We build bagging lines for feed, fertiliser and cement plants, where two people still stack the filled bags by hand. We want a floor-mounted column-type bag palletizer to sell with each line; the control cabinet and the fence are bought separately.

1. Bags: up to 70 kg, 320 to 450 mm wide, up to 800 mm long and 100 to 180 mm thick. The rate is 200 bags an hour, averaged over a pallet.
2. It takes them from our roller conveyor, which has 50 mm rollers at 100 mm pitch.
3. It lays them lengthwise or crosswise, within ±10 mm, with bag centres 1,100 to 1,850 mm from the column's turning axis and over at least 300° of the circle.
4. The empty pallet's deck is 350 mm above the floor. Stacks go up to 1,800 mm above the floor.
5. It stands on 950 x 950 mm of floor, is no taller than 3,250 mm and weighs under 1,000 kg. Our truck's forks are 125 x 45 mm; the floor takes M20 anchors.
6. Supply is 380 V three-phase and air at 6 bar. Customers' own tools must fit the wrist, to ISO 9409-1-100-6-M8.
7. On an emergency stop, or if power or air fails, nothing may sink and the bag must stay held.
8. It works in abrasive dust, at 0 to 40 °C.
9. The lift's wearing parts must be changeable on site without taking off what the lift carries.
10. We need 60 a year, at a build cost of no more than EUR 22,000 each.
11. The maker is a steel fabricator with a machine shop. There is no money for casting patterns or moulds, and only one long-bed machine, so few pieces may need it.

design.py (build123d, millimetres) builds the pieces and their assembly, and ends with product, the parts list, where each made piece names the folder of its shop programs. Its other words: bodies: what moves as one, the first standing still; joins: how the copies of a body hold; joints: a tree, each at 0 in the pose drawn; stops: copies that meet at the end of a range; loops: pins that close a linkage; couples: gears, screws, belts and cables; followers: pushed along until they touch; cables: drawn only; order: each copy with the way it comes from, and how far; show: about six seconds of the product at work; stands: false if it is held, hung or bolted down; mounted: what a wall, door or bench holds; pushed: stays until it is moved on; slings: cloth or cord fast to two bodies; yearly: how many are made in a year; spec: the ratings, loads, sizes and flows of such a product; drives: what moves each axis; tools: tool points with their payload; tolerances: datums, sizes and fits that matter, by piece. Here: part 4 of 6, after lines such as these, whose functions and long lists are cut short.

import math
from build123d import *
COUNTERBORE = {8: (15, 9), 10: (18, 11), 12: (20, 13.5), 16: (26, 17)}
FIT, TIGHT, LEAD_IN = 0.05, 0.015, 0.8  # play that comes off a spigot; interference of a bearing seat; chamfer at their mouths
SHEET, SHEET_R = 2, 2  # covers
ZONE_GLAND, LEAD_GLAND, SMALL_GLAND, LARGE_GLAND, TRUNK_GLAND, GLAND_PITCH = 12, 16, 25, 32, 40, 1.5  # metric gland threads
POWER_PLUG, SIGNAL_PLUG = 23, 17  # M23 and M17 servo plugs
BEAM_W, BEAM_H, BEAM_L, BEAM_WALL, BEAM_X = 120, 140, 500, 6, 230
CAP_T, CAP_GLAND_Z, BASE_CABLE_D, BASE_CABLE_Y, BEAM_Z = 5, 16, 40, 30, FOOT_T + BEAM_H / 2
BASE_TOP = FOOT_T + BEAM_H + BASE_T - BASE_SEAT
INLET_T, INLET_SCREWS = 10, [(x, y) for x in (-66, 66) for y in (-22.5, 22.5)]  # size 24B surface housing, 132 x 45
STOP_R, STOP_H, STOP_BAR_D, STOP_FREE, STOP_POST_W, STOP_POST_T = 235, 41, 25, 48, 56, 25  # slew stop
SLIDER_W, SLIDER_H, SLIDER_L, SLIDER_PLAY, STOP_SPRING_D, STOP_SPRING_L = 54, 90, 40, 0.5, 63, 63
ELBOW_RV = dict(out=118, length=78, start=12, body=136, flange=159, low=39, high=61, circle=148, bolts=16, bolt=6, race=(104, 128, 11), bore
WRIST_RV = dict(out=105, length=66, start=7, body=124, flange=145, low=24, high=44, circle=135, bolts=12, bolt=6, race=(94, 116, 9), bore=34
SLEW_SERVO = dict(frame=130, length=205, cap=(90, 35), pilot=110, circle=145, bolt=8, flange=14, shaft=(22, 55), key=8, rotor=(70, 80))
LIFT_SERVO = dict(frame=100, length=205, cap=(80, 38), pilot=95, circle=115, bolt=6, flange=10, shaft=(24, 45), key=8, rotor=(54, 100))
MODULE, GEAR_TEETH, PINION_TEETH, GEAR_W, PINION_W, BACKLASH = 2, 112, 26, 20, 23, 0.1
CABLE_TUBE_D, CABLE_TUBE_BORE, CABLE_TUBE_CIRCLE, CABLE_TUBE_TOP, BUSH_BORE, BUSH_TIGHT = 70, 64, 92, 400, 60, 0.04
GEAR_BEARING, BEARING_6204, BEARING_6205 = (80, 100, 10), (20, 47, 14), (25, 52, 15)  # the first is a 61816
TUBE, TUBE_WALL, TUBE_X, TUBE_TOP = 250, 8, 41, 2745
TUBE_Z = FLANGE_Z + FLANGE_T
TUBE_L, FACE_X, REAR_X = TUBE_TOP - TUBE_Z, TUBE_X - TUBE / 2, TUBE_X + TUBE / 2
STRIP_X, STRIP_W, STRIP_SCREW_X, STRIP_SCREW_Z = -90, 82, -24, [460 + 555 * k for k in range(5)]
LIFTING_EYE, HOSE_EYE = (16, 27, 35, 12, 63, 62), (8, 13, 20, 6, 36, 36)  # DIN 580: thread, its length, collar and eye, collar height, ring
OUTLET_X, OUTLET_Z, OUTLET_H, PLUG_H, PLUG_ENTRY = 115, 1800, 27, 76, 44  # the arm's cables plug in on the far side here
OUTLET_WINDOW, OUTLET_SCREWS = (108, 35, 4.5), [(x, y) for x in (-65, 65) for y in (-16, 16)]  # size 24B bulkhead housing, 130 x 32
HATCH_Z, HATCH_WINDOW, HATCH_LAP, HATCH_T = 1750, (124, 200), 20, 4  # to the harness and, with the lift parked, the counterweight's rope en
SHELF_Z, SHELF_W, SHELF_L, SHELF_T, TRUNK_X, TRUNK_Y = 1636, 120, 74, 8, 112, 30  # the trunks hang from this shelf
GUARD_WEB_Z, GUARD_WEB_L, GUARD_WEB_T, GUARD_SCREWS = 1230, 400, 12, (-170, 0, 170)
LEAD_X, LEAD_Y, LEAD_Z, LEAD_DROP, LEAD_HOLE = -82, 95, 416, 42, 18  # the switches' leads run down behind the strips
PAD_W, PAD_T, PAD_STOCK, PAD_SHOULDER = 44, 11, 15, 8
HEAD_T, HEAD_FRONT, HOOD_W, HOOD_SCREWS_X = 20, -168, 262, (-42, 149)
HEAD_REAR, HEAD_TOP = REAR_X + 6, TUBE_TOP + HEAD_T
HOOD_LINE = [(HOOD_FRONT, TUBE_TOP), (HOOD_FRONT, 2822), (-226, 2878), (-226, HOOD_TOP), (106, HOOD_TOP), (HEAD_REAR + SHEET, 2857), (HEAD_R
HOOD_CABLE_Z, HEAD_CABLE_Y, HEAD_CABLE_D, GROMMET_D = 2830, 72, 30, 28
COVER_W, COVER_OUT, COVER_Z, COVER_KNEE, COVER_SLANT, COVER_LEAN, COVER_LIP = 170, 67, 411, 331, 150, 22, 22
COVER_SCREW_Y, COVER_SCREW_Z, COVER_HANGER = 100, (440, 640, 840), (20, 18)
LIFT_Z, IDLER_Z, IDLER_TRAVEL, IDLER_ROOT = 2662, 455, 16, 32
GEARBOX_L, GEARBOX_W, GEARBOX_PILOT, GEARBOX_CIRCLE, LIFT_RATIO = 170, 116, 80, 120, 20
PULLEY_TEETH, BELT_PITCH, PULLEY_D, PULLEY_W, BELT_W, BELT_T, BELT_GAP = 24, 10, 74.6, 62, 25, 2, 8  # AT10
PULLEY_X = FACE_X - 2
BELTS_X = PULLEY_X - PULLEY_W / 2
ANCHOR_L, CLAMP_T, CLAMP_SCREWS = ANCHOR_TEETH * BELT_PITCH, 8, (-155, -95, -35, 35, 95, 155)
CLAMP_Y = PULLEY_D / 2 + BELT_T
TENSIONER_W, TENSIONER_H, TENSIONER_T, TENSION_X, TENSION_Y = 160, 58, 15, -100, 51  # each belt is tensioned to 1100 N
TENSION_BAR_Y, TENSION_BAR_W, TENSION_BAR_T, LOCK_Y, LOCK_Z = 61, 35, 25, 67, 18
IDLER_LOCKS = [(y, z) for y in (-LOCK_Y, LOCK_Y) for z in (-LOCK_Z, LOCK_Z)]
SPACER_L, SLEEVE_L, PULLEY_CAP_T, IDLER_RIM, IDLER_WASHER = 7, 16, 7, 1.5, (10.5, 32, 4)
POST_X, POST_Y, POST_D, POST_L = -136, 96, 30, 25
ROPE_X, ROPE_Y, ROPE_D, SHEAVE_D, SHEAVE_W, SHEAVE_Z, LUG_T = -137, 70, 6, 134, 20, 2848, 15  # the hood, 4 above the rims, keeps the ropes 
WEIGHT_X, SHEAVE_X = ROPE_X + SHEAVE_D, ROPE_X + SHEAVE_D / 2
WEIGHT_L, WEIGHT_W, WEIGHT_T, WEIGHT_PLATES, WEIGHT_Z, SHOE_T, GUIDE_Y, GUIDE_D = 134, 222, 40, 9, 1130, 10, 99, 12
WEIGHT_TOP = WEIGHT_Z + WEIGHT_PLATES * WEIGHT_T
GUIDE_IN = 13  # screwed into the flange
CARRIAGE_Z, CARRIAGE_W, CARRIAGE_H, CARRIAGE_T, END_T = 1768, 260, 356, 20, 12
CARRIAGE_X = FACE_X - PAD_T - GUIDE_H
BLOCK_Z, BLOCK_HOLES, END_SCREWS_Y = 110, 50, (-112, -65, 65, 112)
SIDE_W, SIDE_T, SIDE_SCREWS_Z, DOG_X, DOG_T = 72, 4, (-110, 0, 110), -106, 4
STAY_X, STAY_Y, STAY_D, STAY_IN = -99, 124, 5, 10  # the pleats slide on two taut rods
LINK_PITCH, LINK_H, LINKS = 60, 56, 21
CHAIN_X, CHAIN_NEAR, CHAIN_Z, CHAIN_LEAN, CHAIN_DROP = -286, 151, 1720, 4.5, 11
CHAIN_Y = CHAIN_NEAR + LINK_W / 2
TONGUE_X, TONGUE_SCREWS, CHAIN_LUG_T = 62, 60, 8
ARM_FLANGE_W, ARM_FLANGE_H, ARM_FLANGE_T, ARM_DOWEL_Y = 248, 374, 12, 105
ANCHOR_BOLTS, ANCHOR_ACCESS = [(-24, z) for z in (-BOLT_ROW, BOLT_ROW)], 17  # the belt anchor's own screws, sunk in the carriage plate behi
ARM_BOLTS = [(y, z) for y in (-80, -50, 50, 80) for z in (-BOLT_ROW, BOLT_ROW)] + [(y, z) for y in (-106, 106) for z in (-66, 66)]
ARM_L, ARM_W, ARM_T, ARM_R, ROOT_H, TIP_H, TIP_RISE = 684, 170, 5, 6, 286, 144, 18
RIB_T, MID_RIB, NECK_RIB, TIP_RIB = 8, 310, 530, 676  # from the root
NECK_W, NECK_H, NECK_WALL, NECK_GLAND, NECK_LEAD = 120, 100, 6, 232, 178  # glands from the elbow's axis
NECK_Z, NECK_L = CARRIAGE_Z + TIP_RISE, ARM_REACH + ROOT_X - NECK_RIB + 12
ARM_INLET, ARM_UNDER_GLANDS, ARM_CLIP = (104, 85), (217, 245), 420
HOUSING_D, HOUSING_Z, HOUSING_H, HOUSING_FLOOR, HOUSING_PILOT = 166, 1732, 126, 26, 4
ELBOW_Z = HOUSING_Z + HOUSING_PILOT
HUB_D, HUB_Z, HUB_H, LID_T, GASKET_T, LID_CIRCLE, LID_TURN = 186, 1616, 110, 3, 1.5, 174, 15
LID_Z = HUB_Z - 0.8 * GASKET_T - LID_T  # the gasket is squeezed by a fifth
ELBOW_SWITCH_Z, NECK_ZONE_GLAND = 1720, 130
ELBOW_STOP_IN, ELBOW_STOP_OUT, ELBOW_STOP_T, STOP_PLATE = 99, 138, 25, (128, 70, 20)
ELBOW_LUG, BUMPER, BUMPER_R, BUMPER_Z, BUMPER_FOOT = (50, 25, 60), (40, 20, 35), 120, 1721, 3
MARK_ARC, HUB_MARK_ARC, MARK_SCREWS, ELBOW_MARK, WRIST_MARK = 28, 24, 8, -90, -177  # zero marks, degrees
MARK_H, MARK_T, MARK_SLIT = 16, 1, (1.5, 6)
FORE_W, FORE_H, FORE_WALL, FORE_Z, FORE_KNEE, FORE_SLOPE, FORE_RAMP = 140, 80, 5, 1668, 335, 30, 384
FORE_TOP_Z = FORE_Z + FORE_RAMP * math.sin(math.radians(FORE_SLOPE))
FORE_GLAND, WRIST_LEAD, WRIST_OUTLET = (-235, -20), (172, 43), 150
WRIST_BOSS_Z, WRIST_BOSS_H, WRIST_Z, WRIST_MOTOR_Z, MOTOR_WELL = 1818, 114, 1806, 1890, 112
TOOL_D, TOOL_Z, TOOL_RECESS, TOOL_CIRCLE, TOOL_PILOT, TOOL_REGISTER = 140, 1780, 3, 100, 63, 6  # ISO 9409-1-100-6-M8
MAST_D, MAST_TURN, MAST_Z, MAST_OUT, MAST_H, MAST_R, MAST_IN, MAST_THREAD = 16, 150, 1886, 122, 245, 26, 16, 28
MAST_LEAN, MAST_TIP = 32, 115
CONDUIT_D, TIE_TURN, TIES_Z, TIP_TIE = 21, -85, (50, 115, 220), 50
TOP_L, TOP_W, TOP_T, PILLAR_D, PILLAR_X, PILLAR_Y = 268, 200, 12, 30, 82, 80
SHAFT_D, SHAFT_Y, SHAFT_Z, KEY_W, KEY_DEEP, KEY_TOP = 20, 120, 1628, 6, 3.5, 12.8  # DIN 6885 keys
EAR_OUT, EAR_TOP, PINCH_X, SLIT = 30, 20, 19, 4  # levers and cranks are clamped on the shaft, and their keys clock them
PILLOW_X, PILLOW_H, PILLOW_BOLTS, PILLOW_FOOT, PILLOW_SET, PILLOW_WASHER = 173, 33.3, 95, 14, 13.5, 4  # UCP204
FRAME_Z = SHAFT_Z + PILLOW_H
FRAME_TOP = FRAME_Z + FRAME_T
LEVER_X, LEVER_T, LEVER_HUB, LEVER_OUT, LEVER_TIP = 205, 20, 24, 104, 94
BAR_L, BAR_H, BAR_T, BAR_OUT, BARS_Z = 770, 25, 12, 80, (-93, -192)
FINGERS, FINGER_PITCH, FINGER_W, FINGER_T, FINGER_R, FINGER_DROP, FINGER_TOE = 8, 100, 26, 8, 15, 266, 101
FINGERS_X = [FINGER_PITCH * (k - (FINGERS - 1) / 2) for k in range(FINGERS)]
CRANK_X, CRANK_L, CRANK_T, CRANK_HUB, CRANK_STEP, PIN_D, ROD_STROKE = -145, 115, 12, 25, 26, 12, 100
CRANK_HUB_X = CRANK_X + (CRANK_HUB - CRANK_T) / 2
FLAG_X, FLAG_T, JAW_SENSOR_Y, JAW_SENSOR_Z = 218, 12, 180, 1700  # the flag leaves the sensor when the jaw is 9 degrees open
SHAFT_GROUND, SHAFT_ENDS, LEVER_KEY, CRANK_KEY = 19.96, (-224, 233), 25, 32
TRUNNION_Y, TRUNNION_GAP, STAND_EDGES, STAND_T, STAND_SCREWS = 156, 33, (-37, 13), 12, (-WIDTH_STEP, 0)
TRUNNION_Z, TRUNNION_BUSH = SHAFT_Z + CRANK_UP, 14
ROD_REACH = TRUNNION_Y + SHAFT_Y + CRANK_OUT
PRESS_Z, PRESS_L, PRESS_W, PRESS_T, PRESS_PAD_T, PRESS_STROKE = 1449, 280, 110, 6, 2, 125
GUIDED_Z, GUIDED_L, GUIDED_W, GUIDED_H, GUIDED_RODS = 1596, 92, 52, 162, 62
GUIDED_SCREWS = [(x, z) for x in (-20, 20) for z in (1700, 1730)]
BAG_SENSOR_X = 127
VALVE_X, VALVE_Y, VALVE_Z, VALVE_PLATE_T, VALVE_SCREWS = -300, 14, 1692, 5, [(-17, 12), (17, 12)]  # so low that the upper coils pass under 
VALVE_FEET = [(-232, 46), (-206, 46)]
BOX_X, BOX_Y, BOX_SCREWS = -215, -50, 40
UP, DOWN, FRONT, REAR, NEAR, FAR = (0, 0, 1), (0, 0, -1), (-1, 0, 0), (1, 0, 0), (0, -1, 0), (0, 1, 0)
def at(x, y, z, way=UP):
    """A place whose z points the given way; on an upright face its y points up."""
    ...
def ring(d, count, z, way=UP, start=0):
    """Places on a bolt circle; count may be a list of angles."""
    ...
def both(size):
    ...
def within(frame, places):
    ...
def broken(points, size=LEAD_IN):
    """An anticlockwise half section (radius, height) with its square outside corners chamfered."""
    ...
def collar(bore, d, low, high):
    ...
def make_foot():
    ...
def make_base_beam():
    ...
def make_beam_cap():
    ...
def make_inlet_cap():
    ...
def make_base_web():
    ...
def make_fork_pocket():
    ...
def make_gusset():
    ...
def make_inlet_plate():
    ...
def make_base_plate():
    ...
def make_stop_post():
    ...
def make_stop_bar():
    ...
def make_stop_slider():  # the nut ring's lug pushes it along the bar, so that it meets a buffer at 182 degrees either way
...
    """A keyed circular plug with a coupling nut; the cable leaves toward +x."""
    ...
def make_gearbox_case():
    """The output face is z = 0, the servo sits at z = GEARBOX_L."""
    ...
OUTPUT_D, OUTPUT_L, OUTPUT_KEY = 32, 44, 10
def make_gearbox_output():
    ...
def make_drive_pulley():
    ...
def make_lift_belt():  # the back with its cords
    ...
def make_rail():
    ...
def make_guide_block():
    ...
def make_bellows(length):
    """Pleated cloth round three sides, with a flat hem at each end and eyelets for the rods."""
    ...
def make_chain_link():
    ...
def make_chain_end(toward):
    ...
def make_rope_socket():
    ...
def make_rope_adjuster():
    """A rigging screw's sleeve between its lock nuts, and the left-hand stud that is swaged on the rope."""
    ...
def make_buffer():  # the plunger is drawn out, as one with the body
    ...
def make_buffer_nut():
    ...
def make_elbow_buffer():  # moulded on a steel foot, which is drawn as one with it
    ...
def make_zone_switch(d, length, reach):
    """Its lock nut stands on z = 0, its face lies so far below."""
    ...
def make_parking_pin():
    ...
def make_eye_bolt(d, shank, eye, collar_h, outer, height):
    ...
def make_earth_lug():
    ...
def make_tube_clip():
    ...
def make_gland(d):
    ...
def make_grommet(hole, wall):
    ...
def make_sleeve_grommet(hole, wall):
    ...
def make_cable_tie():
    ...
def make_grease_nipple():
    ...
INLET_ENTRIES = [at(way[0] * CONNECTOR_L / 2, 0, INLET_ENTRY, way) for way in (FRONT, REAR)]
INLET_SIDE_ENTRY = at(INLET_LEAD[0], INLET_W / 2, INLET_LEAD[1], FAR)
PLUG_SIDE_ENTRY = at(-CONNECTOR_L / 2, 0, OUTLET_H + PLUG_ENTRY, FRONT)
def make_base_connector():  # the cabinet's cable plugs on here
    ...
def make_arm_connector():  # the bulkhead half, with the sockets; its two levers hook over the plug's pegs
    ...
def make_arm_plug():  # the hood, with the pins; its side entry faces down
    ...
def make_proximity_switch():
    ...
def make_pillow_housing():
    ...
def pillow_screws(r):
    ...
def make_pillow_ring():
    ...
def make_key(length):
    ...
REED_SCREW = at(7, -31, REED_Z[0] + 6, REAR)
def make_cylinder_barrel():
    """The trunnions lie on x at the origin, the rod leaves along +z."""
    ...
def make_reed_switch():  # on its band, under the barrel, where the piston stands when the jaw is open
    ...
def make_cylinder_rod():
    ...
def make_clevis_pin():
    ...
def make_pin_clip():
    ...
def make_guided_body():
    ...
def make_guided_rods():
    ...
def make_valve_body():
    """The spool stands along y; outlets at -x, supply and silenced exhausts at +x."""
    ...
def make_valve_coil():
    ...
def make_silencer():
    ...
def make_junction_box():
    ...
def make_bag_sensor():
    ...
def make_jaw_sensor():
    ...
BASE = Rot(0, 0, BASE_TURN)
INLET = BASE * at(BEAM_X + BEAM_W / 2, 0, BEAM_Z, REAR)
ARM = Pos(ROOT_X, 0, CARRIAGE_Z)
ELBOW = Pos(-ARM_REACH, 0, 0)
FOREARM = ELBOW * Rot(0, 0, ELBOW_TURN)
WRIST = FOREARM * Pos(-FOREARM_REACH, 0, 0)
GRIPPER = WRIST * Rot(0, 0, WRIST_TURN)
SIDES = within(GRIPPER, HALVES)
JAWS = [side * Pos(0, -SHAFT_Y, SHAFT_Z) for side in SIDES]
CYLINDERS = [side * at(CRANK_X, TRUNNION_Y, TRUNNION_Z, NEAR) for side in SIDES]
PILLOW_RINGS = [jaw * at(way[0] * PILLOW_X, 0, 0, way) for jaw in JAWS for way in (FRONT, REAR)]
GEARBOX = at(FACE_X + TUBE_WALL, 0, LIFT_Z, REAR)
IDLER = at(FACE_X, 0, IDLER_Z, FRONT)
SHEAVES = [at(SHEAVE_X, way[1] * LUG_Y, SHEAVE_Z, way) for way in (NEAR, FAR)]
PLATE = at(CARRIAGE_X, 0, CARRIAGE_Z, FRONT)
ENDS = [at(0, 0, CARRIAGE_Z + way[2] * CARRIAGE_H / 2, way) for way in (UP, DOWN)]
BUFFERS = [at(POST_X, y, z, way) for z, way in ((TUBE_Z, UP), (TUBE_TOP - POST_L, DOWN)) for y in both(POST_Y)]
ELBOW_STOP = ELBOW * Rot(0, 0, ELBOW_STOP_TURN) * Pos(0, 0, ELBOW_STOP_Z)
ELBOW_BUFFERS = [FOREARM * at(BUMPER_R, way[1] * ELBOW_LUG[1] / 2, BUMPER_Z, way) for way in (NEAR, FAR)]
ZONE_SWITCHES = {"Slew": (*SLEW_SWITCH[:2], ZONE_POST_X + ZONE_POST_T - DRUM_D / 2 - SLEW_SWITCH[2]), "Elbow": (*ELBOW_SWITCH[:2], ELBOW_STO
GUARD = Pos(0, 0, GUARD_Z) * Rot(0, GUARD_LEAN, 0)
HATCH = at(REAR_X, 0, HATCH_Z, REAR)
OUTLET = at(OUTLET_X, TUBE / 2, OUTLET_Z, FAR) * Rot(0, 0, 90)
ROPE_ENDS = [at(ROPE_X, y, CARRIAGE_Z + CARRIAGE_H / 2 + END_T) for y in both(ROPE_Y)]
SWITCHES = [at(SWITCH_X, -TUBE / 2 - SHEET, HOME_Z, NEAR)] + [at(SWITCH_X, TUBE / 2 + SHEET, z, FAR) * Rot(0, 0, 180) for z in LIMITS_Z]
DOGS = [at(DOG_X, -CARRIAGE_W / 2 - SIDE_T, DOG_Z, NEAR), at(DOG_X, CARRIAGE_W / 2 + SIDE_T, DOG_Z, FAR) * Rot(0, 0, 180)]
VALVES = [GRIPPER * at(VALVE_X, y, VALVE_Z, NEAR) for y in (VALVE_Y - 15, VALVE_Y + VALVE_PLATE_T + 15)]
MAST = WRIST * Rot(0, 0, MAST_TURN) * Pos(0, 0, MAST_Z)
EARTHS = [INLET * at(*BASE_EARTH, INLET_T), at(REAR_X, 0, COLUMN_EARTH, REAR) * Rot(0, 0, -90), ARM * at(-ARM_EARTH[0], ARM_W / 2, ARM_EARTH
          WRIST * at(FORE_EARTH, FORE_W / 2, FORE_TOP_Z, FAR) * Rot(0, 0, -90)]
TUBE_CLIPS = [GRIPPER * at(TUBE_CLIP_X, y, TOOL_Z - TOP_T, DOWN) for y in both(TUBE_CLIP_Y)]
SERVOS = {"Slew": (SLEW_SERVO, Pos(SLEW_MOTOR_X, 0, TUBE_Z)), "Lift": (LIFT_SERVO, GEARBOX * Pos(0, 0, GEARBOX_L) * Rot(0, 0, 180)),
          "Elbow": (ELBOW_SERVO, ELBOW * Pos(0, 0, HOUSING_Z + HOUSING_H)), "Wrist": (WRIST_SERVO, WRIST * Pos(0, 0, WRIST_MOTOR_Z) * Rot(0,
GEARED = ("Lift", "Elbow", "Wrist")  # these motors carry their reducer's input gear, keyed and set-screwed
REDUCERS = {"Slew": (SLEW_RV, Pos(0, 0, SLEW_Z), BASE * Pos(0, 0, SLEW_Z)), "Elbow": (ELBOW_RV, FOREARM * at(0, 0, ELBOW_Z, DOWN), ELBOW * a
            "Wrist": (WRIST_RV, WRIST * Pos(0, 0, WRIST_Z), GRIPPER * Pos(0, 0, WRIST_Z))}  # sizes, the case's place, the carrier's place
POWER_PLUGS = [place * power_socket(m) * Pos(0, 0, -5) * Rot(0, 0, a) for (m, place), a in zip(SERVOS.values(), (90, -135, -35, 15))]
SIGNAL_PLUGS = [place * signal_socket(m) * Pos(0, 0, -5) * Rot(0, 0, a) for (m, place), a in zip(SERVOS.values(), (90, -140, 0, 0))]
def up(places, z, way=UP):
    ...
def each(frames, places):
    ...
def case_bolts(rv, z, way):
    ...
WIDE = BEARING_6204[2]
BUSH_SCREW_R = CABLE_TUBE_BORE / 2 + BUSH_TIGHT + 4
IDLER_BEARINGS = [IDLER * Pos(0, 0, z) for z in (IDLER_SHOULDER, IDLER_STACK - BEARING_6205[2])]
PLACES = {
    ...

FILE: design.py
    "Column lug": [at(CHAIN_ANCHOR[0], CHAIN_Y, CHAIN_ANCHOR[1], REAR)],
    "Near strip": [at(0, -TUBE / 2, TUBE_Z, NEAR)],
    "Far strip": [at(0, TUBE / 2 + SHEET, TUBE_Z, NEAR)],
    "Strip screw": [at(STRIP_SCREW_X, way[1] * (TUBE / 2 + SHEET), z, way) for way in (NEAR, FAR) for z in STRIP_SCREW_Z],
    "Lift proximity switch": SWITCHES,
    "Switch screw": each(SWITCHES, [at(0, y, 14) for y in both(10)]),
    "Lead grommet": [at(FACE_X, y, LEAD_Z, FRONT) for y in both(LEAD_Y)],
    "Harness hatch": [HATCH],

    "Harness shelf": [at(0, 0, SHELF_Z)],
    "Hatch screw": [HATCH * at(*p, HATCH_T) for p in HATCH_HOLES],
    "Trunk guard": [GUARD],
    "Bush set screw": within(GUARD, bush_screws(BUSH_SCREW_R)) + [BASE * Pos(0, 0, BASE_TOP) * hanging_bush_screw(BUSH_SCREW_R)],
    "Guard web": [at(0, GUARD_WEB_T / 2, GUARD_WEB_Z, NEAR)],
    "Guard screw": [at(REAR_X, 0, GUARD_WEB_Z + z, REAR) for z in GUARD_SCREWS],
    "Arm connector": [OUTLET],
    "Arm plug": [OUTLET],
    "Arm connector screw": [OUTLET * at(*p, 4) for p in OUTLET_SCREWS],
    "Hood wrap": [at(0, 0, TUBE_TOP)],
    "Hood side": [at(0, -HOOD_W / 2, TUBE_TOP, NEAR)],
    "Plain hood side": [at(0, HOOD_W / 2 + SHEET, TUBE_TOP, NEAR)],
    "Hood screw": up(within(Pos(0, 0, TUBE_TOP), HOOD_SCREWS), SHEET),
    "Hood grommet": [at(HOOD_LINE[-1][0], HEAD_CABLE_Y, HOOD_CABLE_Z, REAR)],
    "Rear cover": [at(REAR_X + COVER_OUT, 0, COVER_Z, FRONT)],
    "Cover screw": [at(REAR_X + SHEET, y, z, REAR) for y in both(COVER_SCREW_Y) for z in COVER_SCREW_Z],
    "Buffer post": [at(POST_X, y, TUBE_TOP, DOWN) for y in both(POST_Y)],
    "Buffer": BUFFERS,
    "Buffer nut": BUFFERS,
    "Lift gearbox case": [GEARBOX],
    "Lift gearbox output": [GEARBOX],
    "Gearbox screw": within(GEARBOX, ring(GEARBOX_CIRCLE, 4, -TUBE_WALL, DOWN, 45)),
    "Drive pulley": [at(PULLEY_X, 0, LIFT_Z, FRONT)],
    "Pulley cap": [at(PULLEY_X - OUTPUT_L - 1, 0, LIFT_Z, FRONT)],
    "Pulley screw": [at(PULLEY_X - OUTPUT_L - 1 - PULLEY_CAP_T, 0, LIFT_Z, FRONT)],
    "Lift belt": [at(BELTS_X + x, 0, (LIFT_Z + IDLER_Z) / 2, FRONT) for x in both((BELT_W + BELT_GAP) / 2)],
    "Idler pulley": [at(PULLEY_X, 0, IDLER_Z, FRONT)],
    "Idler pin": [IDLER],
    "Idler sleeve": up(IDLER_BEARINGS[:1], BEARING_6205[2]),
    "Idler bearing inner ring": IDLER_BEARINGS,
    "Idler bearing outer ring": IDLER_BEARINGS,
    "Idler washer": up([IDLER], IDLER_STACK),
    "Idler screw": up([IDLER], IDLER_STACK + IDLER_WASHER[2]),
    "Spacer ring": SHEAVES,
    "Bearing inner ring": up(SHEAVES, SPACER_L),
    "Bearing outer ring": up(SHEAVES, SPACER_L),
    "Axle washer": up(SHEAVES, -LUG_T, DOWN),
    "Axle nut": up(SHEAVES, -LUG_T - 3, DOWN),
    "Tension block": up([IDLER], IDLER_BACK),
    "Tension bar": within(IDLER, HALVES),
    "Tension lock screw": [IDLER * at(*p, TENSION_BAR_T) for p in IDLER_LOCKS],
    "Tension screw": [at(TENSION_X, y, IDLER_Z + TENSIONER_H / 2) for y in both(TENSION_Y)],
    "Sheave lug": up(SHEAVES, -LUG_T),
    "Rope sheave": up(SHEAVES, SPACER_L + WIDE / 2),
    "Sheave pin": up(SHEAVES, SPACER_L + WIDE),
    "Weight plate": [at(WEIGHT_X, 0, WEIGHT_Z + WEIGHT_T * k) for k in range(WEIGHT_PLATES)],
    "Weight shoe": [at(WEIGHT_X, 0, z) for z in (WEIGHT_Z - SHOE_T, WEIGHT_TOP)],
    "Tie rod": [at(WEIGHT_X, y, WEIGHT_TOP + 38) for y in both(ROPE_Y)],
    "Tie nut": [at(WEIGHT_X, y, z, way) for z, way in ((WEIGHT_Z - SHOE_T, DOWN), (WEIGHT_TOP + SHOE_T, UP)) for y in both(ROPE_Y)],
    "Rope socket": [at(WEIGHT_X, y, WEIGHT_TOP + SHOE_T + NUTS[10][1]) for y in both(ROPE_Y)],
    "Rope nut": ROPE_ENDS,
    "Rope adjuster": up(ROPE_ENDS, 18),
    "Rope screw": [at(ROPE_X, y, CARRIAGE_Z + CARRIAGE_H / 2, DOWN) for y in both(ROPE_Y)],
    "Guide rod": [at(WEIGHT_X, y, TUBE_Z - GUIDE_IN) for y in both(GUIDE_Y)],
    "Guide rod nut": [at(WEIGHT_X, y, HEAD_TOP) for y in both(GUIDE_Y)],
    "Guide block": [at(FACE_X - PAD_T, y, CARRIAGE_Z + z, FRONT) * Rot(0, 0, 90) for y, z in BLOCKS],
    "Carriage plate": [PLATE],
    "Block screw": [PLATE * at(x, y, CARRIAGE_T - COUNTERBORE[8][1]) for x, y in BLOCK_SCREWS],
    "Belt anchor": [at(CARRIAGE_X, ANCHOR_Y, CARRIAGE_Z, FAR) * Rot(0, 0, 90)],
    "Anchor screw": [PLATE * at(x, y, CARRIAGE_T - COUNTERBORE[10][1]) for x, y in ANCHOR_BOLTS],
    "Belt clamp": [at(BELTS_X, CLAMP_Y, CARRIAGE_Z, FAR)],
    "Belt clamp screw": [at(BELTS_X, CLAMP_Y + CLAMP_T, CARRIAGE_Z + z, FAR) for z in CLAMP_SCREWS],
    "Carriage end": ENDS,
    "Carriage end screw": each(ENDS, [at(CARRIAGE_X - CARRIAGE_T / 2, y, END_T) for y in END_SCREWS_Y]),
    "Carriage side": [at(0, y, CARRIAGE_Z, NEAR) for y in (-CARRIAGE_W / 2, CARRIAGE_W / 2 + SIDE_T)],
    "Carriage side screw": [at(CARRIAGE_X - CARRIAGE_T / 2, way[1] * (CARRIAGE_W / 2 + SIDE_T), CARRIAGE_Z + z, way) for way in (NEAR, FAR) for z in SIDE_SCREWS_Z],
    "Switch dog": DOGS,
    "Dog screw": each(DOGS, [at(0, y, DOG_T) for y in both(10)]),
    "Lower bellows": [at(0, 0, TUBE_Z)],
    "Upper bellows": [at(0, 0, CARRIAGE_Z + CARRIAGE_H / 2 + END_T)],
    "Bellows rod": [at(STAY_X, y, TUBE_Z - STAY_IN) for y in both(STAY_Y)],
    "Bellows rod nut": [at(STAY_X, y, HEAD_TOP) for y in both(STAY_Y)],
    "Drag chain moving end": [CHAIN_START],
    "Drag chain link": CHAIN_PINS[:-1],
    "Drag chain fixed end": CHAIN_PINS[-1:],
    "Chain screw": [end * at(x, 5 - LINK_H / 2, z, FAR) for end, x in ((CHAIN_START, -TONGUE_X), (CHAIN_PINS[-1], TONGUE_X)) for z in both(TONGUE_SCREWS / 2)],
    "Arm flange": up([PLATE], CARRIAGE_T),
    "Arm screw": [PLATE * at(x, y, CARRIAGE_T + ARM_FLANGE_T) for x, y in ARM_BOLTS],
    "Arm dowel": [PLATE * at(x, 0, 2) for x in both(ARM_DOWEL_Y)],
    "Near shell": [ARM],
    "Far shell": [ARM],
    "Mid rib": [ARM * at(-MID_RIB, 0, 0, FRONT)],
    "Neck rib": [ARM * at(-NECK_RIB, 0, 0, FRONT)],
    "Tip rib": [ARM * at(-TIP_RIB, 0, 0, FRONT)],
    "Arm lug": [at(CHAIN_X - LINK_H / 2 - CHAIN_LUG_T, CHAIN_Y, CHAIN_Z + TONGUE_X, REAR)],
    "Hose eye": [ARM * under_arm(ARM_CLIP)],
    "Eye nut": [ARM * under_arm(ARM_CLIP) * at(0, 0, -ARM_T, DOWN)],
    "Arm neck": up([ELBOW], NECK_Z),
    "Elbow housing": up([ELBOW], HOUSING_Z),
    "Elbow stop": [ELBOW_STOP],
    "Elbow stop plate": up([ELBOW_STOP], ELBOW_STOP_T),
    "Elbow zone switch": [ELBOW_STOP * ELBOW_SWITCH_SEAT],
    "Elbow buffer": ELBOW_BUFFERS,
    "Elbow buffer screw": up(ELBOW_BUFFERS, BUMPER_FOOT),
    "Elbow input seal": up([ELBOW], ELBOW_Z + 1),
    "Elbow carrier screw": within(ELBOW, ring(ELBOW_RV["out_circle"], ELBOW_RV["out_bolts"], HOUSING_Z + HOUSING_FLOOR)),
    "Zero mark": [ELBOW * Rot(0, 0, ELBOW_MARK) * Pos(0, 0, HOUSING_Z), WRIST * Rot(0, 0, WRIST_MARK) * Pos(0, 0, WRIST_BOSS_Z)],
    "Mark screw": within(ELBOW, mark_screws(ELBOW_MARK, HOUSING_Z, MARK_T)) + within(WRIST, mark_screws(WRIST_MARK, WRIST_BOSS_Z, MARK_T))
    + within(FOREARM * Pos(0, 0, HUB_Z) * HUB_MARK, mark_screws(0, 0, MARK_T, HUB_D)),
    "Hub mark": [FOREARM * Pos(0, 0, HUB_Z) * HUB_MARK],
    "Elbow hub": up([FOREARM], HUB_Z),
    "Elbow case screw": within(FOREARM, case_bolts(ELBOW_RV, ELBOW_Z - ELBOW_RV["high"], DOWN)),
    "Lid gasket": up([FOREARM], HUB_Z - GASKET_T),
    "Elbow lid": up([FOREARM], LID_Z),
    "Lid screw": within(FOREARM, ring(LID_CIRCLE, 6, LID_Z, DOWN, LID_TURN)),
    "Grease nipple": [FOREARM * Pos(0, 0, HUB_Z) * HUB_PORT, GRIPPER * Pos(0, 0, TOOL_Z) * TOOL_WAYS[0][0]],
    "Hub grease plug": [ELBOW * Pos(0, 0, HOUSING_Z) * HOUSING_WAYS[0][0], WRIST * Pos(0, 0, WRIST_BOSS_Z) * WRIST_WAYS[0][0]],
    "Elbow lug": up([FOREARM], BUMPER_Z),
    "Forearm root": up([FOREARM], FORE_Z),
    "Forearm ramp": [FOREARM * Pos(-FORE_KNEE, 0, FORE_Z) * Rot(0, FORE_SLOPE, 0)],
    "Forearm tip": up([WRIST], FORE_TOP_Z),
    "Wrist housing": up([WRIST], WRIST_BOSS_Z),
    "Wrist input seal": up([WRIST], WRIST_BOSS_Z + WRIST_WEB[0] + 1),
    "Wrist case screw": within(WRIST, case_bolts(WRIST_RV, WRIST_Z + WRIST_RV["low"], DOWN)),
    "Hose mast": [MAST],
    "Cable tie": [MAST * p * Rot(0, 0, TIE_TURN) for p in (*(Pos(MAST_OUT, 0, z) for z in TIES_Z), Pos(MAST_OUT, 0, MAST_H) * Rot(0, MAST_LEAN, 0) * Pos(0, 0, TIP_TIE))],
    "Mast nut": [MAST * at(HOUSING_D / 2, 0, 0, REAR)],
    "Trunk gland": within(INLET * Pos(0, 0, INLET_T), INLET_ENTRIES) + [BASE * at(BEAM_X, way[1] * (BEAM_L / 2 + CAP_T), BEAM_Z + CAP_GLAND_Z, way) for way in (NEAR, FAR)]
    + [at(TRUNK_X, y, SHELF_Z + SHELF_T) for y in both(TRUNK_Y)] + [OUTLET * PLUG_SIDE_ENTRY],
    "Large gland": [ELBOW * at(NECK_GLAND, 0, NECK_Z + NECK_H / 2), FOREARM * at(*FORE_GLAND, FORE_Z + FORE_H / 2), at(OUTLET_X, HEAD_CABLE_Y, HEAD_TOP)],
    "Small gland": [ARM * at(-ARM_INLET[0], ARM_W / 2, ARM_INLET[1], FAR), ELBOW * at(NECK_LEAD, 0, NECK_Z + NECK_H / 2),
                    WRIST * at(*WRIST_LEAD, FORE_TOP_Z + FORE_H / 2), WRIST * at(WRIST_OUTLET, FORE_W / 2, FORE_TOP_Z, FAR)],
    "Lead gland": [INLET * Pos(0, 0, INLET_T) * INLET_SIDE_ENTRY, *(ARM * under_arm(s) for s in ARM_UNDER_GLANDS)],
    "Zone gland": [ELBOW * at(NECK_ZONE_GLAND, NECK_W / 2, NECK_Z, FAR)],
    "Tool flange": up([GRIPPER], TOOL_Z),
    "Wrist carrier screw": within(GRIPPER, ring(WRIST_RV["out_circle"], WRIST_RV["out_bolts"], TOOL_Z + TOOL_REGISTER + COUNTERBORE[10][1], DOWN)),
    "Tool dowel": within(GRIPPER, ring(TOOL_CIRCLE, 1, TOOL_Z - 10)),
    "Centring ring": up([GRIPPER], TOOL_Z - TOOL_REGISTER),
    "Gripper plate": up([GRIPPER], TOOL_Z - TOP_T),
    "Tool screw": within(GRIPPER, ring(TOOL_CIRCLE, 6, TOOL_Z - TOP_T, DOWN, 30)),
    "Gripper pillar": [GRIPPER * at(x, y, FRAME_TOP) for x, y in PILLARS],
    "Pillar top screw": [GRIPPER * at(x, y, TOOL_Z) for x, y in PILLARS],
    "Pillar washer": [GRIPPER * at(x, y, FRAME_Z, DOWN) for x, y in PILLARS],
    "Pillar foot screw": [GRIPPER * at(x, y, FRAME_Z - PILLOW_WASHER, DOWN) for x, y in PILLARS],
    "Gripper frame": up([GRIPPER], FRAME_Z),
    "Pillow block housing": each(JAWS, [at(x, 0, PILLOW_H, DOWN) * Rot(0, 0, 90) for x in both(PILLOW_X)]),
    "Pillow block inner ring": PILLOW_RINGS,
    "Pillow set screw": each(PILLOW_RINGS, pillow_screws(SHAFT_GROUND / 2 + 4)),
    "Pillow washer": [GRIPPER * at(x, y, FRAME_Z - PILLOW_FOOT, DOWN) for x, y in PILLOW_FEET],
    "Pillow screw": [GRIPPER * at(x, y, FRAME_Z - PILLOW_FOOT - PILLOW_WASHER, DOWN) for x, y in PILLOW_FEET],
    "Jaw shaft": each(JAWS, [at(0, 0, 0, REAR) * Rot(0, 0, 180)]),
    "Shaft key": each(JAWS, [at(x, KEY_DEEP - SHAFT_D / 2, 0, NEAR) for x in both(LEVER_X)]),
    "Crank key": each(JAWS, [at(CRANK_HUB_X, KEY_DEEP - SHAFT_D / 2, 0, NEAR)]),
    "Jaw lever": each(JAWS, [at(x + LEVER_T / 2, 0, 0, FRONT) for x in both(LEVER_X)]),
    "Jaw crank": each(JAWS, [at(CRANK_HUB_X + CRANK_HUB / 2, 0, 0, FRONT)]),
    "Sensor flag": each(JAWS, [at(FLAG_X + FLAG_T, 0, 0, FRONT)]),
    "Hub set screw": each(JAWS, [at(FLAG_X + FLAG_T / 2, SHAFT_GROUND / 2 + 10, 0, FAR)]),
    "Lever pinch screw": each(JAWS, [at(x, PINCH_X, -LEVER_HUB, DOWN) for x in both(LEVER_X)]),
    "Crank pinch screw": each(JAWS, [at(CRANK_HUB_X, PINCH_X, -LEVER_HUB, DOWN)]),
    "Rack bar": each(JAWS, [at(0, BAR_T - BAR_OUT, z, NEAR) for z in BARS_Z]),
    "Upper bar screw": each(JAWS, [at(x, -LEVER_OUT, BARS_Z[0], NEAR) for x in both(LEVER_X)]),
    "Lower bar screw": each(JAWS, [at(x, -LEVER_TIP, BARS_Z[1], NEAR) for x in both(LEVER_X)]),
    "Finger": each(JAWS, [at(x, BAR_T - BAR_OUT, 0, FAR) for x in FINGERS_X]),
    "Finger screw": each(JAWS, [at(x, BAR_T + FINGER_T - BAR_OUT, z, FAR) for x in FINGERS_X for z in BARS_Z]),
    "Trunnion stand": each(SIDES, [at(x, TRUNNION_Y, FRAME_TOP, REAR) for x in STANDS_X]),
    "Trunnion bush": each(SIDES, [at(x - STAND_T / 2, TRUNNION_Y, TRUNNION_Z, REAR) for x in STANDS_X]),
    "Stand screw": within(GRIPPER * Pos(0, 0, FRAME_Z), stand_feet([0]) + PRESS_FEET),
    "Sensor post": each(SIDES, [at(STANDS_X[0], JAW_SENSOR_Y, FRAME_TOP, REAR)]),
    "Shut sensor": each(SIDES, [at(STANDS_X[0] - STAND_T / 2, JAW_SENSOR_Y, JAW_SENSOR_Z, FRONT)]),
    "Cylinder barrel": CYLINDERS,
    "Reed switch": CYLINDERS,
    "Reed band screw": each(CYLINDERS, [REED_SCREW]),
    "Cylinder rod": CYLINDERS,
    "Clevis pin": each(CYLINDERS, [at(0, 0, ROD_REACH, FRONT)]),
    "Pin clip": each(CYLINDERS, [at(12.22, 0, ROD_REACH, REAR) * Rot(0, 0, 180)]),
    "Press stand": [GRIPPER * at(0, GUIDED_W / 2, FRAME_TOP)],
    "Press cylinder body": up([GRIPPER], GUIDED_Z),
    "Press cylinder screw": [GRIPPER * at(x, GUIDED_W / 2 + STAND_T + 8, z, FAR) for x, z in GUIDED_SCREWS],
    "Press cylinder rods": up([GRIPPER], PRESS_Z + PRESS_T),
    "Press plate": up([GRIPPER], PRESS_Z),
    "Press pad": up([GRIPPER], PRESS_Z - PRESS_PAD_T),
    "Press plate screw": [GRIPPER * at(x, y, PRESS_Z, DOWN) for x in both(16) for y in both(12)],
    "Bag sensor": [GRIPPER * at(BAG_SENSOR_X, 0, PRESS_Z + PRESS_T)],
    "Bag sensor screw": [GRIPPER * at(BAG_SENSOR_X, y, PRESS_Z, DOWN) for y in both(16)],
    "Valve bracket": [GRIPPER * at(0, VALVE_Y + VALVE_PLATE_T, FRAME_TOP, NEAR)],
    "Valve bracket screw": [GRIPPER * at(x, y, FRAME_TOP + VALVE_PLATE_T) for x, y in VALVE_FEET],
    "Valve body": VALVES,
    "Valve coil": each(VALVES, [Pos(), Rot(180, 0, 0)]),  # one at each end of the spool
    "Silencer": each(VALVES, [at(25, y, 0, REAR) for y in both(29)]),
    "Valve screw": [VALVES[0] * at(x, y, 15) for x, y in VALVE_SCREWS],
    "Valve nut": [VALVES[1] * at(x, y, -15, DOWN) for x, y in VALVE_SCREWS],
    "Junction box": [GRIPPER * at(BOX_X, BOX_Y, FRAME_TOP)],
    "Junction box screw": [GRIPPER * at(BOX_X, BOX_Y + y, FRAME_Z, DOWN) for y in both(BOX_SCREWS / 2)],
    "Earth lug": EARTHS,
    "Earth lock washer": up(EARTHS, 1),
    "Earth screw": up(EARTHS, 1.6),
    "Tube clip": TUBE_CLIPS,
    "Tube clip screw": up(TUBE_CLIPS, 1),
    "Input gear set screw": [SERVOS[axis][1] * gear_screw(SERVOS[axis][0], 6) for axis in GEARED],
    "Power plug": POWER_PLUGS,
    "Encoder plug": SIGNAL_PLUGS,
}
for axis, (m, place) in SERVOS.items():
    PLACES |= {f"{axis} {part}": [place] for part in ("motor case", "motor stator", "motor rotor", "motor brake", "motor encoder")}
    PLACES[f"{axis} motor bearing"] = within(place, rotor_bearings(m))
    PLACES[f"{axis} motor screw"] = within(place, ring(m["circle"], 4, m["flange"], start=45))
PLACES["Slew motor rotor"] = [SERVOS["Slew"][1] * Rot(0, 0, 180 / PINION_TEETH)]
PLACES |= {f"{axis} input gear": [SERVOS[axis][1]] for axis in GEARED}
for axis, (rv, case_place, carrier_place) in REDUCERS.items():
    PLACES |= {f"{axis} reducer case": [case_place], f"{axis} reducer carrier": [carrier_place], f"{axis} lip seal": up([case_place], rv["start"] + 8, DOWN),
               f"{axis} main bearing": [case_place * Pos(0, 0, z) for z in races(rv)]}

SCREWS = {  # standard, thread, length; all go in with medium thread lock
    "Connector screw": ("ISO4762", 5, 12), "Levelling screw": ("ISO4017", 16, 40), "Slew ring screw": ("ISO4762", 12, 70), "Cable tube screw": ("ISO4762", 6, 16),
    "Slew carrier screw": ("ISO4762", 16, 120), "Drum screw": ("ISO4762", 12, 100), "Centre gear screw": ("ISO10642", 8, 30), "Pinion set screw": ("ISO4026", 6, 10),
    "Column screw": ("ISO4762", 12, 45), "Rail screw": ("ISO4762", 8, 25), "Head screw": ("ISO4762", 10, 40), "Strip screw": ("ISO7380", 5, 10), "Switch screw": ("ISO7380", 4, 20),
    "Hood screw": ("ISO7380", 5, 10), "Cover screw": ("ISO7380", 5, 10), "Gearbox screw": ("ISO10642", 8, 20), "Pulley screw": ("ISO4762", 10, 25), "Tension screw": ("ISO4762", 8, 100),
    "Tie rod": ("ROD", 10, 420), "Rope screw": ("ISO4017", 10, 50), "Block screw": ("ISO4762", 8, 20), "Anchor screw": ("ISO4762", 10, 25), "Belt clamp screw": ("ISO10642", 6, 25),
    "Carriage end screw": ("ISO10642", 6, 20), "Carriage side screw": ("ISO7380", 5, 10), "Dog screw": ("ISO7380", 4, 8), "Chain screw": ("ISO4762", 6, 12), "Arm screw": ("ISO4762", 12, 30),
    "Elbow carrier screw": ("ISO4762", 10, 40), "Mark screw": ("ISO7380", 3, 5), "Elbow case screw": ("ISO4762", 6, 30), "Lid screw": ("ISO7380", 5, 10), "Wrist case screw": ("ISO4762", 6, 30),
    "Wrist carrier screw": ("ISO4762", 10, 25), "Tool screw": ("ISO4762", 8, 25), "Pillar top screw": ("ISO10642", 10, 30), "Pillar foot screw": ("ISO4762", 10, 30), "Pillow screw": ("ISO4762", 10, 30),
    "Hub set screw": ("ISO4026", 6, 10), "Upper bar screw": ("ISO7380", 8, 35), "Lower bar screw": ("ISO7380", 8, 25), "Finger screw": ("ISO7380", 6, 20), "Stand screw": ("ISO10642", 6, 25),
    "Press cylinder screw": ("ISO4762", 6, 30), "Press plate screw": ("ISO10642", 6, 20), "Bag sensor screw": ("ISO10642", 4, 12), "Valve bracket screw": ("ISO4762", 6, 12),
    "Valve screw": ("ISO4762", 4, 70), "Junction box screw": ("ISO4762", 4, 20), "Slew motor screw": ("ISO4762", 8, 25), "Lift motor screw": ("ISO4762", 6, 20),
    "Elbow motor screw": ("ISO4762", 8, 25), "Wrist motor screw": ("ISO4762", 6, 20), "Hatch screw": ("ISO7380", 5, 10),
    "Reed band screw": ("ISO4762", 3, 10), "Earth screw": ("ISO7380", 5, 8), "Tube clip screw": ("ISO7380", 4, 8), "Input gear set screw": ("ISO4026", 6, 6), "Slew grease plug": ("ISO4026", 10, 10), "Hub grease plug": ("ISO4026", 8, 10),
    "Stop bar screw": ("ISO4026", 8, 10), "Idler screw": ("ISO7380", 10, 20), "Tension lock screw": ("ISO4762", 10, 45), "Lever pinch screw": ("ISO4762", 8, 45), "Crank pinch screw": ("ISO4762", 10, 45),
    "Guard screw": ("ISO7380", 6, 20), "Bush set screw": ("ISO4026", 4, 4), "Arm connector screw": ("ISO4762", 4, 12), "Elbow buffer screw": ("ISO4762", 5, 12), "Rim screw": ("ISO7380", 5, 10),
}


def placed(name, piece):
    return [place * piece for place in PLACES[name]]


def screws(name):
    return placed(name, make_screw(*SCREWS[name]))


if __name__ == "__main__":
    assembly = Compound(children=[
        *placed("Foot", make_foot()),  # Foot
        *placed("Base beam", make_base_beam()),  # Base beam
        *placed("Beam cap", make_beam_cap()),  # Beam cap
        *placed("Inlet cap", make_inlet_cap()),  # Inlet cap
        *placed("Base web", make_base_web()),  # Base web
        *placed("Fork pocket", make_fork_pocket()),  # Fork pocket
        *placed("Gusset", make_gusset()),  # Gusset
        *placed("Inlet plate", make_inlet_plate()),  # Inlet plate
        *placed("Base plate", make_base_plate()),  # Base plate
        *placed("Base connector", make_base_connector()),  # Base connector
        *screws("Connector screw"),  # Connector screw
        *placed("Parking pin", make_parking_pin()),  # Parking pin
        *placed("Zone post", make_zone_post()),  # Zone post

        *placed("Slew zone switch", make_zone_switch(*ZONE_SWITCHES["Slew"])),  # Slew zone switch
        *placed("Base grommet", make_grommet(BASE_CABLE_D, BEAM_WALL)),  # Base grommet
        *screws("Levelling screw"),  # Levelling screw
        *placed("Levelling nut", make_nut(16)),  # Levelling nut
        *placed("Stop post", make_stop_post()),  # Stop post
        *placed("Stop bar", make_stop_bar()),  # Stop bar
        *screws("Stop bar screw"),  # Stop bar screw
        *placed("Stop slider", make_stop_slider()),  # Stop slider
        *placed("Slew buffer", make_ring(STOP_BAR_D, STOP_SPRING_D, STOP_SPRING_L)),  # Slew buffer
        *placed("Slew ring", make_slew_ring()),  # Slew ring
        *screws("Slew ring screw"),  # Slew ring screw
        *placed("Cable tube", make_cable_tube()),  # Cable tube
        *placed("Cable bush", make_cable_bush()),  # Cable bush
        *screws("Cable tube screw"),  # Cable tube screw
        *screws("Slew carrier screw"),  # Slew carrier screw
        *placed("Nut ring", make_nut_ring()),  # Nut ring
        *placed("Slew drum", make_slew_drum()),  # Slew drum
        *screws("Slew grease plug"),  # Slew grease plug
        *screws("Drum screw"),  # Drum screw
        *placed("Slew input sleeve", make_input_sleeve()),  # Slew input sleeve
        *placed("Centre gear", make_centre_gear()),  # Centre gear
        *screws("Centre gear screw"),  # Centre gear screw
        *placed("Gear bearing inner ring", make_inner_ring(*GEAR_BEARING)),  # Gear bearing inner ring
        *placed("Gear bearing outer ring", make_outer_ring(*GEAR_BEARING)),  # Gear bearing outer ring
        *placed("Cable tube seal", make_shaft_seal(CABLE_TUBE_D - FIT, GEAR_BEARING[1], 10)),  # Cable tube seal
        *placed("Slew pinion", make_slew_pinion()),  # Slew pinion
        *screws("Pinion set screw"),  # Pinion set screw
        *placed("Column flange", make_column_flange()),  # Column flange
        *screws("Column screw"),  # Column screw
        *placed("Drip rim", make_drip_rim()),  # Drip rim
        *screws("Rim screw"),  # Rim screw
        *placed("Column tube", make_column_tube()),  # Column tube
        *placed("Rail pad", make_rail_pad()),  # Rail pad
        *placed("Plain rail pad", make_plain_rail_pad()),  # Plain rail pad
        *placed("Rail", make_rail()),  # Rail
        *screws("Rail screw"),  # Rail screw
        *placed("Head bar", make_head_bar()),  # Head bar
        *placed("Head plate", make_head_plate()),  # Head plate
        *screws("Head screw"),  # Head screw
        *placed("Eye boss", make_eye_boss()),  # Eye boss
        *placed("Lifting eye", make_eye_bolt(*LIFTING_EYE)),  # Lifting eye
        *placed("Column lug", make_column_lug()),  # Column lug
        *placed("Near strip", make_near_strip()),  # Near strip
        *placed("Far strip", make_far_strip()),  # Far strip
        *screws("Strip screw"),  # Strip screw
        *placed("Lift proximity switch", make_proximity_switch()),  # Lift proximity switch
        *screws("Switch screw"),  # Switch screw
        *placed("Lead grommet", make_sleeve_grommet(LEAD_HOLE, TUBE_WALL)),  # Lead grommet
        *placed("Harness hatch", make_harness_hatch()),  # Harness hatch
        *placed("Harness shelf", make_harness_shelf()),  # Harness shelf
        *screws("Hatch screw"),  # Hatch screw
        *placed("Trunk guard", make_trunk_guard()),  # Trunk guard
        *placed("Guard web", make_guard_web()),  # Guard web
        *screws("Guard screw"),  # Guard screw
        *screws("Bush set screw"),  # Bush set screw
        *placed("Arm connector", make_arm_connector()),  # Arm connector
        *placed("Arm plug", make_arm_plug()),  # Arm plug
        *screws("Arm connector screw"),  # Arm connector screw
        *placed("Hood wrap", make_hood_wrap()),  # Hood wrap
        *placed("Hood side", make_hood_side()),  # Hood side
        *placed("Plain hood side", make_plain_hood_side()),  # Plain hood side
        *screws("Hood screw"),  # Hood screw
        *placed("Hood grommet", make_grommet(GROMMET_D, SHEET)),  # Hood grommet
        *placed("Rear cover", make_rear_cover()),  # Rear cover
        *screws("Cover screw"),  # Cover screw
        *placed("Buffer post", make_buffer_post()),  # Buffer post
        *placed("Buffer", make_buffer()),  # Buffer
        *placed("Buffer nut", make_buffer_nut()),  # Buffer nut
        *placed("Lift gearbox case", make_gearbox_case()),  # Lift gearbox case
        *placed("Lift gearbox output", make_gearbox_output()),  # Lift gearbox output
        *screws("Gearbox screw"),  # Gearbox screw
        *placed("Drive pulley", make_drive_pulley()),  # Drive pulley
        *placed("Pulley cap", make_pulley_cap()),  # Pulley cap
        *screws("Pulley screw"),  # Pulley screw
        *placed("Lift belt", make_lift_belt()),  # Lift belt
        *placed("Idler pulley", make_idler_pulley()),  # Idler pulley
        *placed("Idler pin", make_idler_pin()),  # Idler pin
        *placed("Idler sleeve", make_idler_sleeve()),  # Idler sleeve
        *placed("Idler bearing inner ring", make_inner_ring(*BEARING_6205)),  # Idler bearing inner ring
        *placed("Idler bearing outer ring", make_outer_ring(*BEARING_6205)),  # Idler bearing outer ring
        *placed("Idler washer", make_ring(*IDLER_WASHER)),  # Idler washer
        *screws("Idler screw"),  # Idler screw
        *placed("Spacer ring", make_spacer_ring()),  # Spacer ring
        *placed("Bearing inner ring", make_inner_ring(*BEARING_6204)),  # Bearing inner ring
        *placed("Bearing outer ring", make_outer_ring(*BEARING_6204)),  # Bearing outer ring
        *placed("Axle washer", make_ring(17, 30, 3)),  # Axle washer
        *placed("Axle nut", make_nut(16)),  # Axle nut
        *placed("Tension block", make_tension_block()),  # Tension block
        *placed("Tension bar", make_tension_bar()),  # Tension bar
        *screws("Tension lock screw"),  # Tension lock screw
        *screws("Tension screw"),  # Tension screw
        *placed("Sheave lug", make_sheave_lug()),  # Sheave lug
        *placed("Rope sheave", make_rope_sheave()),  # Rope sheave
        *placed("Sheave pin", make_sheave_pin()),  # Sheave pin
        *placed("Weight plate", make_weight_plate()),  # Weight plate
        *placed("Weight shoe", make_weight_shoe()),  # Weight shoe
        *screws("Tie rod"),  # Tie rod
        *placed("Tie nut", make_nut(10)),  # Tie nut
        *placed("Rope socket", make_rope_socket()),  # Rope socket
        *placed("Rope nut", make_nut(10)),  # Rope nut
        *placed("Rope adjuster", make_rope_adjuster()),  # Rope adjuster
        *screws("Rope screw"),  # Rope screw
        *placed("Guide rod", make_guide_rod()),  # Guide rod
        *placed("Guide rod nut", make_nut(12)),  # Guide rod nut
        *placed("Guide block", make_guide_block()),  # Guide block
        *placed("Carriage plate", make_carriage_plate()),  # Carriage plate
        *screws("Block screw"),  # Block screw
        *placed("Belt anchor", make_belt_anchor()),  # Belt anchor
        *screws("Anchor screw"),  # Anchor screw
        *placed("Belt clamp", make_belt_clamp()),  # Belt clamp
        *screws("Belt clamp screw"),  # Belt clamp screw
        *placed("Carriage end", make_carriage_end()),  # Carriage end
        *screws("Carriage end screw"),  # Carriage end screw
        *placed("Carriage side", make_carriage_side()),  # Carriage side
        *screws("Carriage side screw"),  # Carriage side screw
        *placed("Switch dog", make_switch_dog()),  # Switch dog
        *screws("Dog screw"),  # Dog screw
        *placed("Lower bellows", make_bellows(CARRIAGE_Z - CARRIAGE_H / 2 - END_T - TUBE_Z)),  # Lower bellows
        *placed("Upper bellows", make_bellows(TUBE_TOP - CARRIAGE_Z - CARRIAGE_H / 2 - END_T)),  # Upper bellows
        *placed("Bellows rod", make_bellows_rod()),  # Bellows rod
        *placed("Bellows rod nut", make_nut(STAY_D)),  # Bellows rod nut
        *placed("Drag chain moving end", make_chain_end(-1)),  # Drag chain moving end
        *placed("Drag chain link", make_chain_link()),  # Drag chain link
        *placed("Drag chain fixed end", make_chain_end(1)),  # Drag chain fixed end
        *screws("Chain screw"),  # Chain screw
        *placed("Arm flange", make_arm_flange()),  # Arm flange
        *screws("Arm screw"),  # Arm screw
        *placed("Arm dowel", turned(broken(collar(0, 10, 0, 30)))),  # Arm dowel
        *placed("Near shell", make_near_shell()),  # Near shell
        *placed("Far shell", make_far_shell()),  # Far shell
        *placed("Mid rib", make_mid_rib()),  # Mid rib
        *placed("Neck rib", make_neck_rib()),  # Neck rib
        *placed("Tip rib", make_tip_rib()),  # Tip rib
        *placed("Arm lug", make_arm_lug()),  # Arm lug
        *placed("Hose eye", make_eye_bolt(*HOSE_EYE)),  # Hose eye
        *placed("Eye nut", make_nut(8)),  # Eye nut
        *placed("Arm neck", make_arm_neck()),  # Arm neck
        *placed("Elbow housing", make_elbow_housing()),  # Elbow housing
        *placed("Elbow stop", make_elbow_stop()),  # Elbow stop
        *placed("Elbow stop plate", make_elbow_stop_plate()),  # Elbow stop plate
        *placed("Elbow zone switch", make_zone_switch(*ZONE_SWITCHES["Elbow"])),  # Elbow zone switch
        *placed("Elbow buffer", make_elbow_buffer()),  # Elbow buffer
        *screws("Elbow buffer screw"),  # Elbow buffer screw
        *placed("Elbow input seal", make_shaft_seal(*INPUT_SEAL)),  # Elbow input seal
        *screws("Elbow carrier screw"),  # Elbow carrier screw
        *placed("Zero mark", make_zero_mark()),  # Zero mark
        *placed("Hub mark", make_hub_mark()),  # Hub mark
        *screws("Mark screw"),  # Mark screw
        *placed("Elbow hub", make_elbow_hub()),  # Elbow hub
        *screws("Elbow case screw"),  # Elbow case screw
        *placed("Lid gasket", make_lid_gasket()),  # Lid gasket
        *placed("Elbow lid", make_elbow_lid()),  # Elbow lid
        *screws("Lid screw"),  # Lid screw
        *placed("Grease nipple", make_grease_nipple()),  # Grease nipple
        *screws("Hub grease plug"),  # Hub grease plug
        *placed("Elbow lug", make_elbow_lug()),  # Elbow lug
        *placed("Forearm root", make_forearm_root()),  # Forearm root
        *placed("Forearm ramp", make_forearm_ramp()),  # Forearm ramp
        *placed("Forearm tip", make_forearm_tip()),  # Forearm tip
        *placed("Wrist housing", make_wrist_housing()),  # Wrist housing
        *placed("Wrist input seal", make_shaft_seal(*WRIST_SEAL)),  # Wrist input seal
        *screws("Wrist case screw"),  # Wrist case screw
        *placed("Hose mast", make_hose_mast()),  # Hose mast
        *placed("Cable tie", make_cable_tie()),  # Cable tie
        *placed("Mast nut", make_nut(MAST_D, thin=True)),  # Mast nut
        *placed("Large gland", make_gland(LARGE_GLAND)),  # Large gland
        *placed("Small gland", make_gland(SMALL_GLAND)),  # Small gland
        *placed("Trunk gland", make_gland(TRUNK_GLAND)),  # Trunk gland
        *placed("Lead gland", make_gland(LEAD_GLAND)),  # Lead gland
        *placed("Zone gland", make_gland(ZONE_GLAND)),  # Zone gland
        *placed("Tool flange", make_tool_flange()),  # Tool flange
        *screws("Wrist carrier screw"),  # Wrist carrier screw
        *placed("Tool dowel", turned(broken(collar(0, 8, 0, 20)))),  # Tool dowel
        *placed("Centring ring", make_centring_ring()),  # Centring ring
        *placed("Gripper plate", make_gripper_plate()),  # Gripper plate
        *screws("Tool screw"),  # Tool screw
        *placed("Gripper pillar", make_gripper_pillar()),  # Gripper pillar
        *screws("Pillar top screw"),  # Pillar top screw
        *placed("Pillar washer", make_ring(10.5, 25, PILLOW_WASHER)),  # Pillar washer
        *screws("Pillar foot screw"),  # Pillar foot screw
        *placed("Gripper frame", make_gripper_frame()),  # Gripper frame
        *placed("Pillow block housing", make_pillow_housing()),  # Pillow block housing
        *placed("Pillow block inner ring", make_pillow_ring()),  # Pillow block inner ring
        *placed("Pillow set screw", make_screw("ISO4026", 6, 4)),  # Pillow set screw
        *placed("Pillow washer", make_ring(10.5, 25, PILLOW_WASHER)),  # Pillow washer
        *screws("Pillow screw"),  # Pillow screw
        *placed("Jaw shaft", make_jaw_shaft()),  # Jaw shaft
        *placed("Shaft key", make_key(LEVER_KEY)),  # Shaft key
        *placed("Crank key", make_key(CRANK_KEY)),  # Crank key
        *placed("Jaw lever", make_jaw_lever()),  # Jaw lever
        *placed("Jaw crank", make_jaw_crank()),  # Jaw crank
        *placed("Sensor flag", make_sensor_flag()),  # Sensor flag
        *screws("Hub set screw"),  # Hub set screw
        *screws("Lever pinch screw"),  # Lever pinch screw
        *screws("Crank pinch screw"),  # Crank pinch screw
        *placed("Rack bar", make_rack_bar()),  # Rack bar
        *screws("Upper bar screw"),  # Upper bar screw
        *screws("Lower bar screw"),  # Lower bar screw
        *placed("Finger", make_finger()),  # Finger
        *screws("Finger screw"),  # Finger screw
        *placed("Trunnion stand", make_trunnion_stand()),  # Trunnion stand
        *placed("Trunnion bush", make_ring(PIN_D, TRUNNION_BUSH, STAND_T)),  # Trunnion bush
        *screws("Stand screw"),  # Stand screw
        *placed("Sensor post", make_sensor_post()),  # Sensor post
        *placed("Shut sensor", make_jaw_sensor()),  # Shut sensor
        *placed("Cylinder barrel", make_cylinder_barrel()),  # Cylinder barrel
        *placed("Reed switch", make_reed_switch()),  # Reed switch
        *screws("Reed band screw"),  # Reed band screw
        *placed("Cylinder rod", make_cylinder_rod()),  # Cylinder rod
        *placed("Clevis pin", make_clevis_pin()),  # Clevis pin
        *placed("Pin clip", make_pin_clip()),  # Pin clip
        *placed("Press stand", make_press_stand()),  # Press stand
        *placed("Press cylinder body", make_guided_body()),  # Press cylinder body
        *screws("Press cylinder screw"),  # Press cylinder screw
        *placed("Press cylinder rods", make_guided_rods()),  # Press cylinder rods
        *placed("Press plate", make_press_plate()),  # Press plate
        *placed("Press pad", make_press_pad()),  # Press pad
        *screws("Press plate screw"),  # Press plate screw
        *placed("Bag sensor", make_bag_sensor()),  # Bag sensor
        *screws("Bag sensor screw"),  # Bag sensor screw
        *placed("Valve bracket", make_valve_bracket()),  # Valve bracket
        *screws("Valve bracket screw"),  # Valve bracket screw
        *placed("Valve body", make_valve_body()),  # Valve body
        *placed("Valve coil", make_valve_coil()),  # Valve coil
        *placed("Silencer", make_silencer()),  # Silencer
        *screws("Valve screw"),  # Valve screw
        *placed("Valve nut", make_nut(4)),  # Valve nut
        *placed("Junction box", make_junction_box()),  # Junction box
        *screws("Junction box screw"),  # Junction box screw
        *placed("Earth lug", make_earth_lug()),  # Earth lug
        *placed("Earth lock washer", make_ring(5.3, 10, 0.6)),  # Earth lock washer
        *screws("Earth screw"),  # Earth screw
        *placed("Tube clip", make_tube_clip()),  # Tube clip
        *screws("Tube clip screw"),  # Tube clip screw
        *screws("Input gear set screw"),  # Input gear set screw
        *placed("Power plug", make_angle_plug(POWER_PLUG)),  # Power plug
        *placed("Encoder plug", make_angle_plug(SIGNAL_PLUG)),  # Encoder plug
        *placed("Slew motor case", make_servo_case(SLEW_SERVO)),  # Slew motor case
        *placed("Slew motor stator", make_servo_stator(SLEW_SERVO)),  # Slew motor stator
        *placed("Slew motor rotor", make_servo_rotor(SLEW_SERVO)),  # Slew motor rotor
        *placed("Slew motor brake", make_servo_brake(SLEW_SERVO)),  # Slew motor brake
        *placed("Slew motor encoder", make_servo_encoder(SLEW_SERVO)),  # Slew motor encoder
        *placed("Slew motor bearing", make_ring(*rotor_bearing(SLEW_SERVO))),  # Slew motor bearing
        *screws("Slew motor screw"),  # Slew motor screw
        *placed("Lift motor case", make_servo_case(LIFT_SERVO)),  # Lift motor case
        *placed("Lift motor stator", make_servo_stator(LIFT_SERVO)),  # Lift motor stator
        *placed("Lift motor rotor", make_servo_rotor(LIFT_SERVO)),  # Lift motor rotor
        *placed("Lift motor brake", make_servo_brake(LIFT_SERVO)),  # Lift motor brake
        *placed("Lift motor encoder", make_servo_encoder(LIFT_SERVO)),  # Lift motor encoder
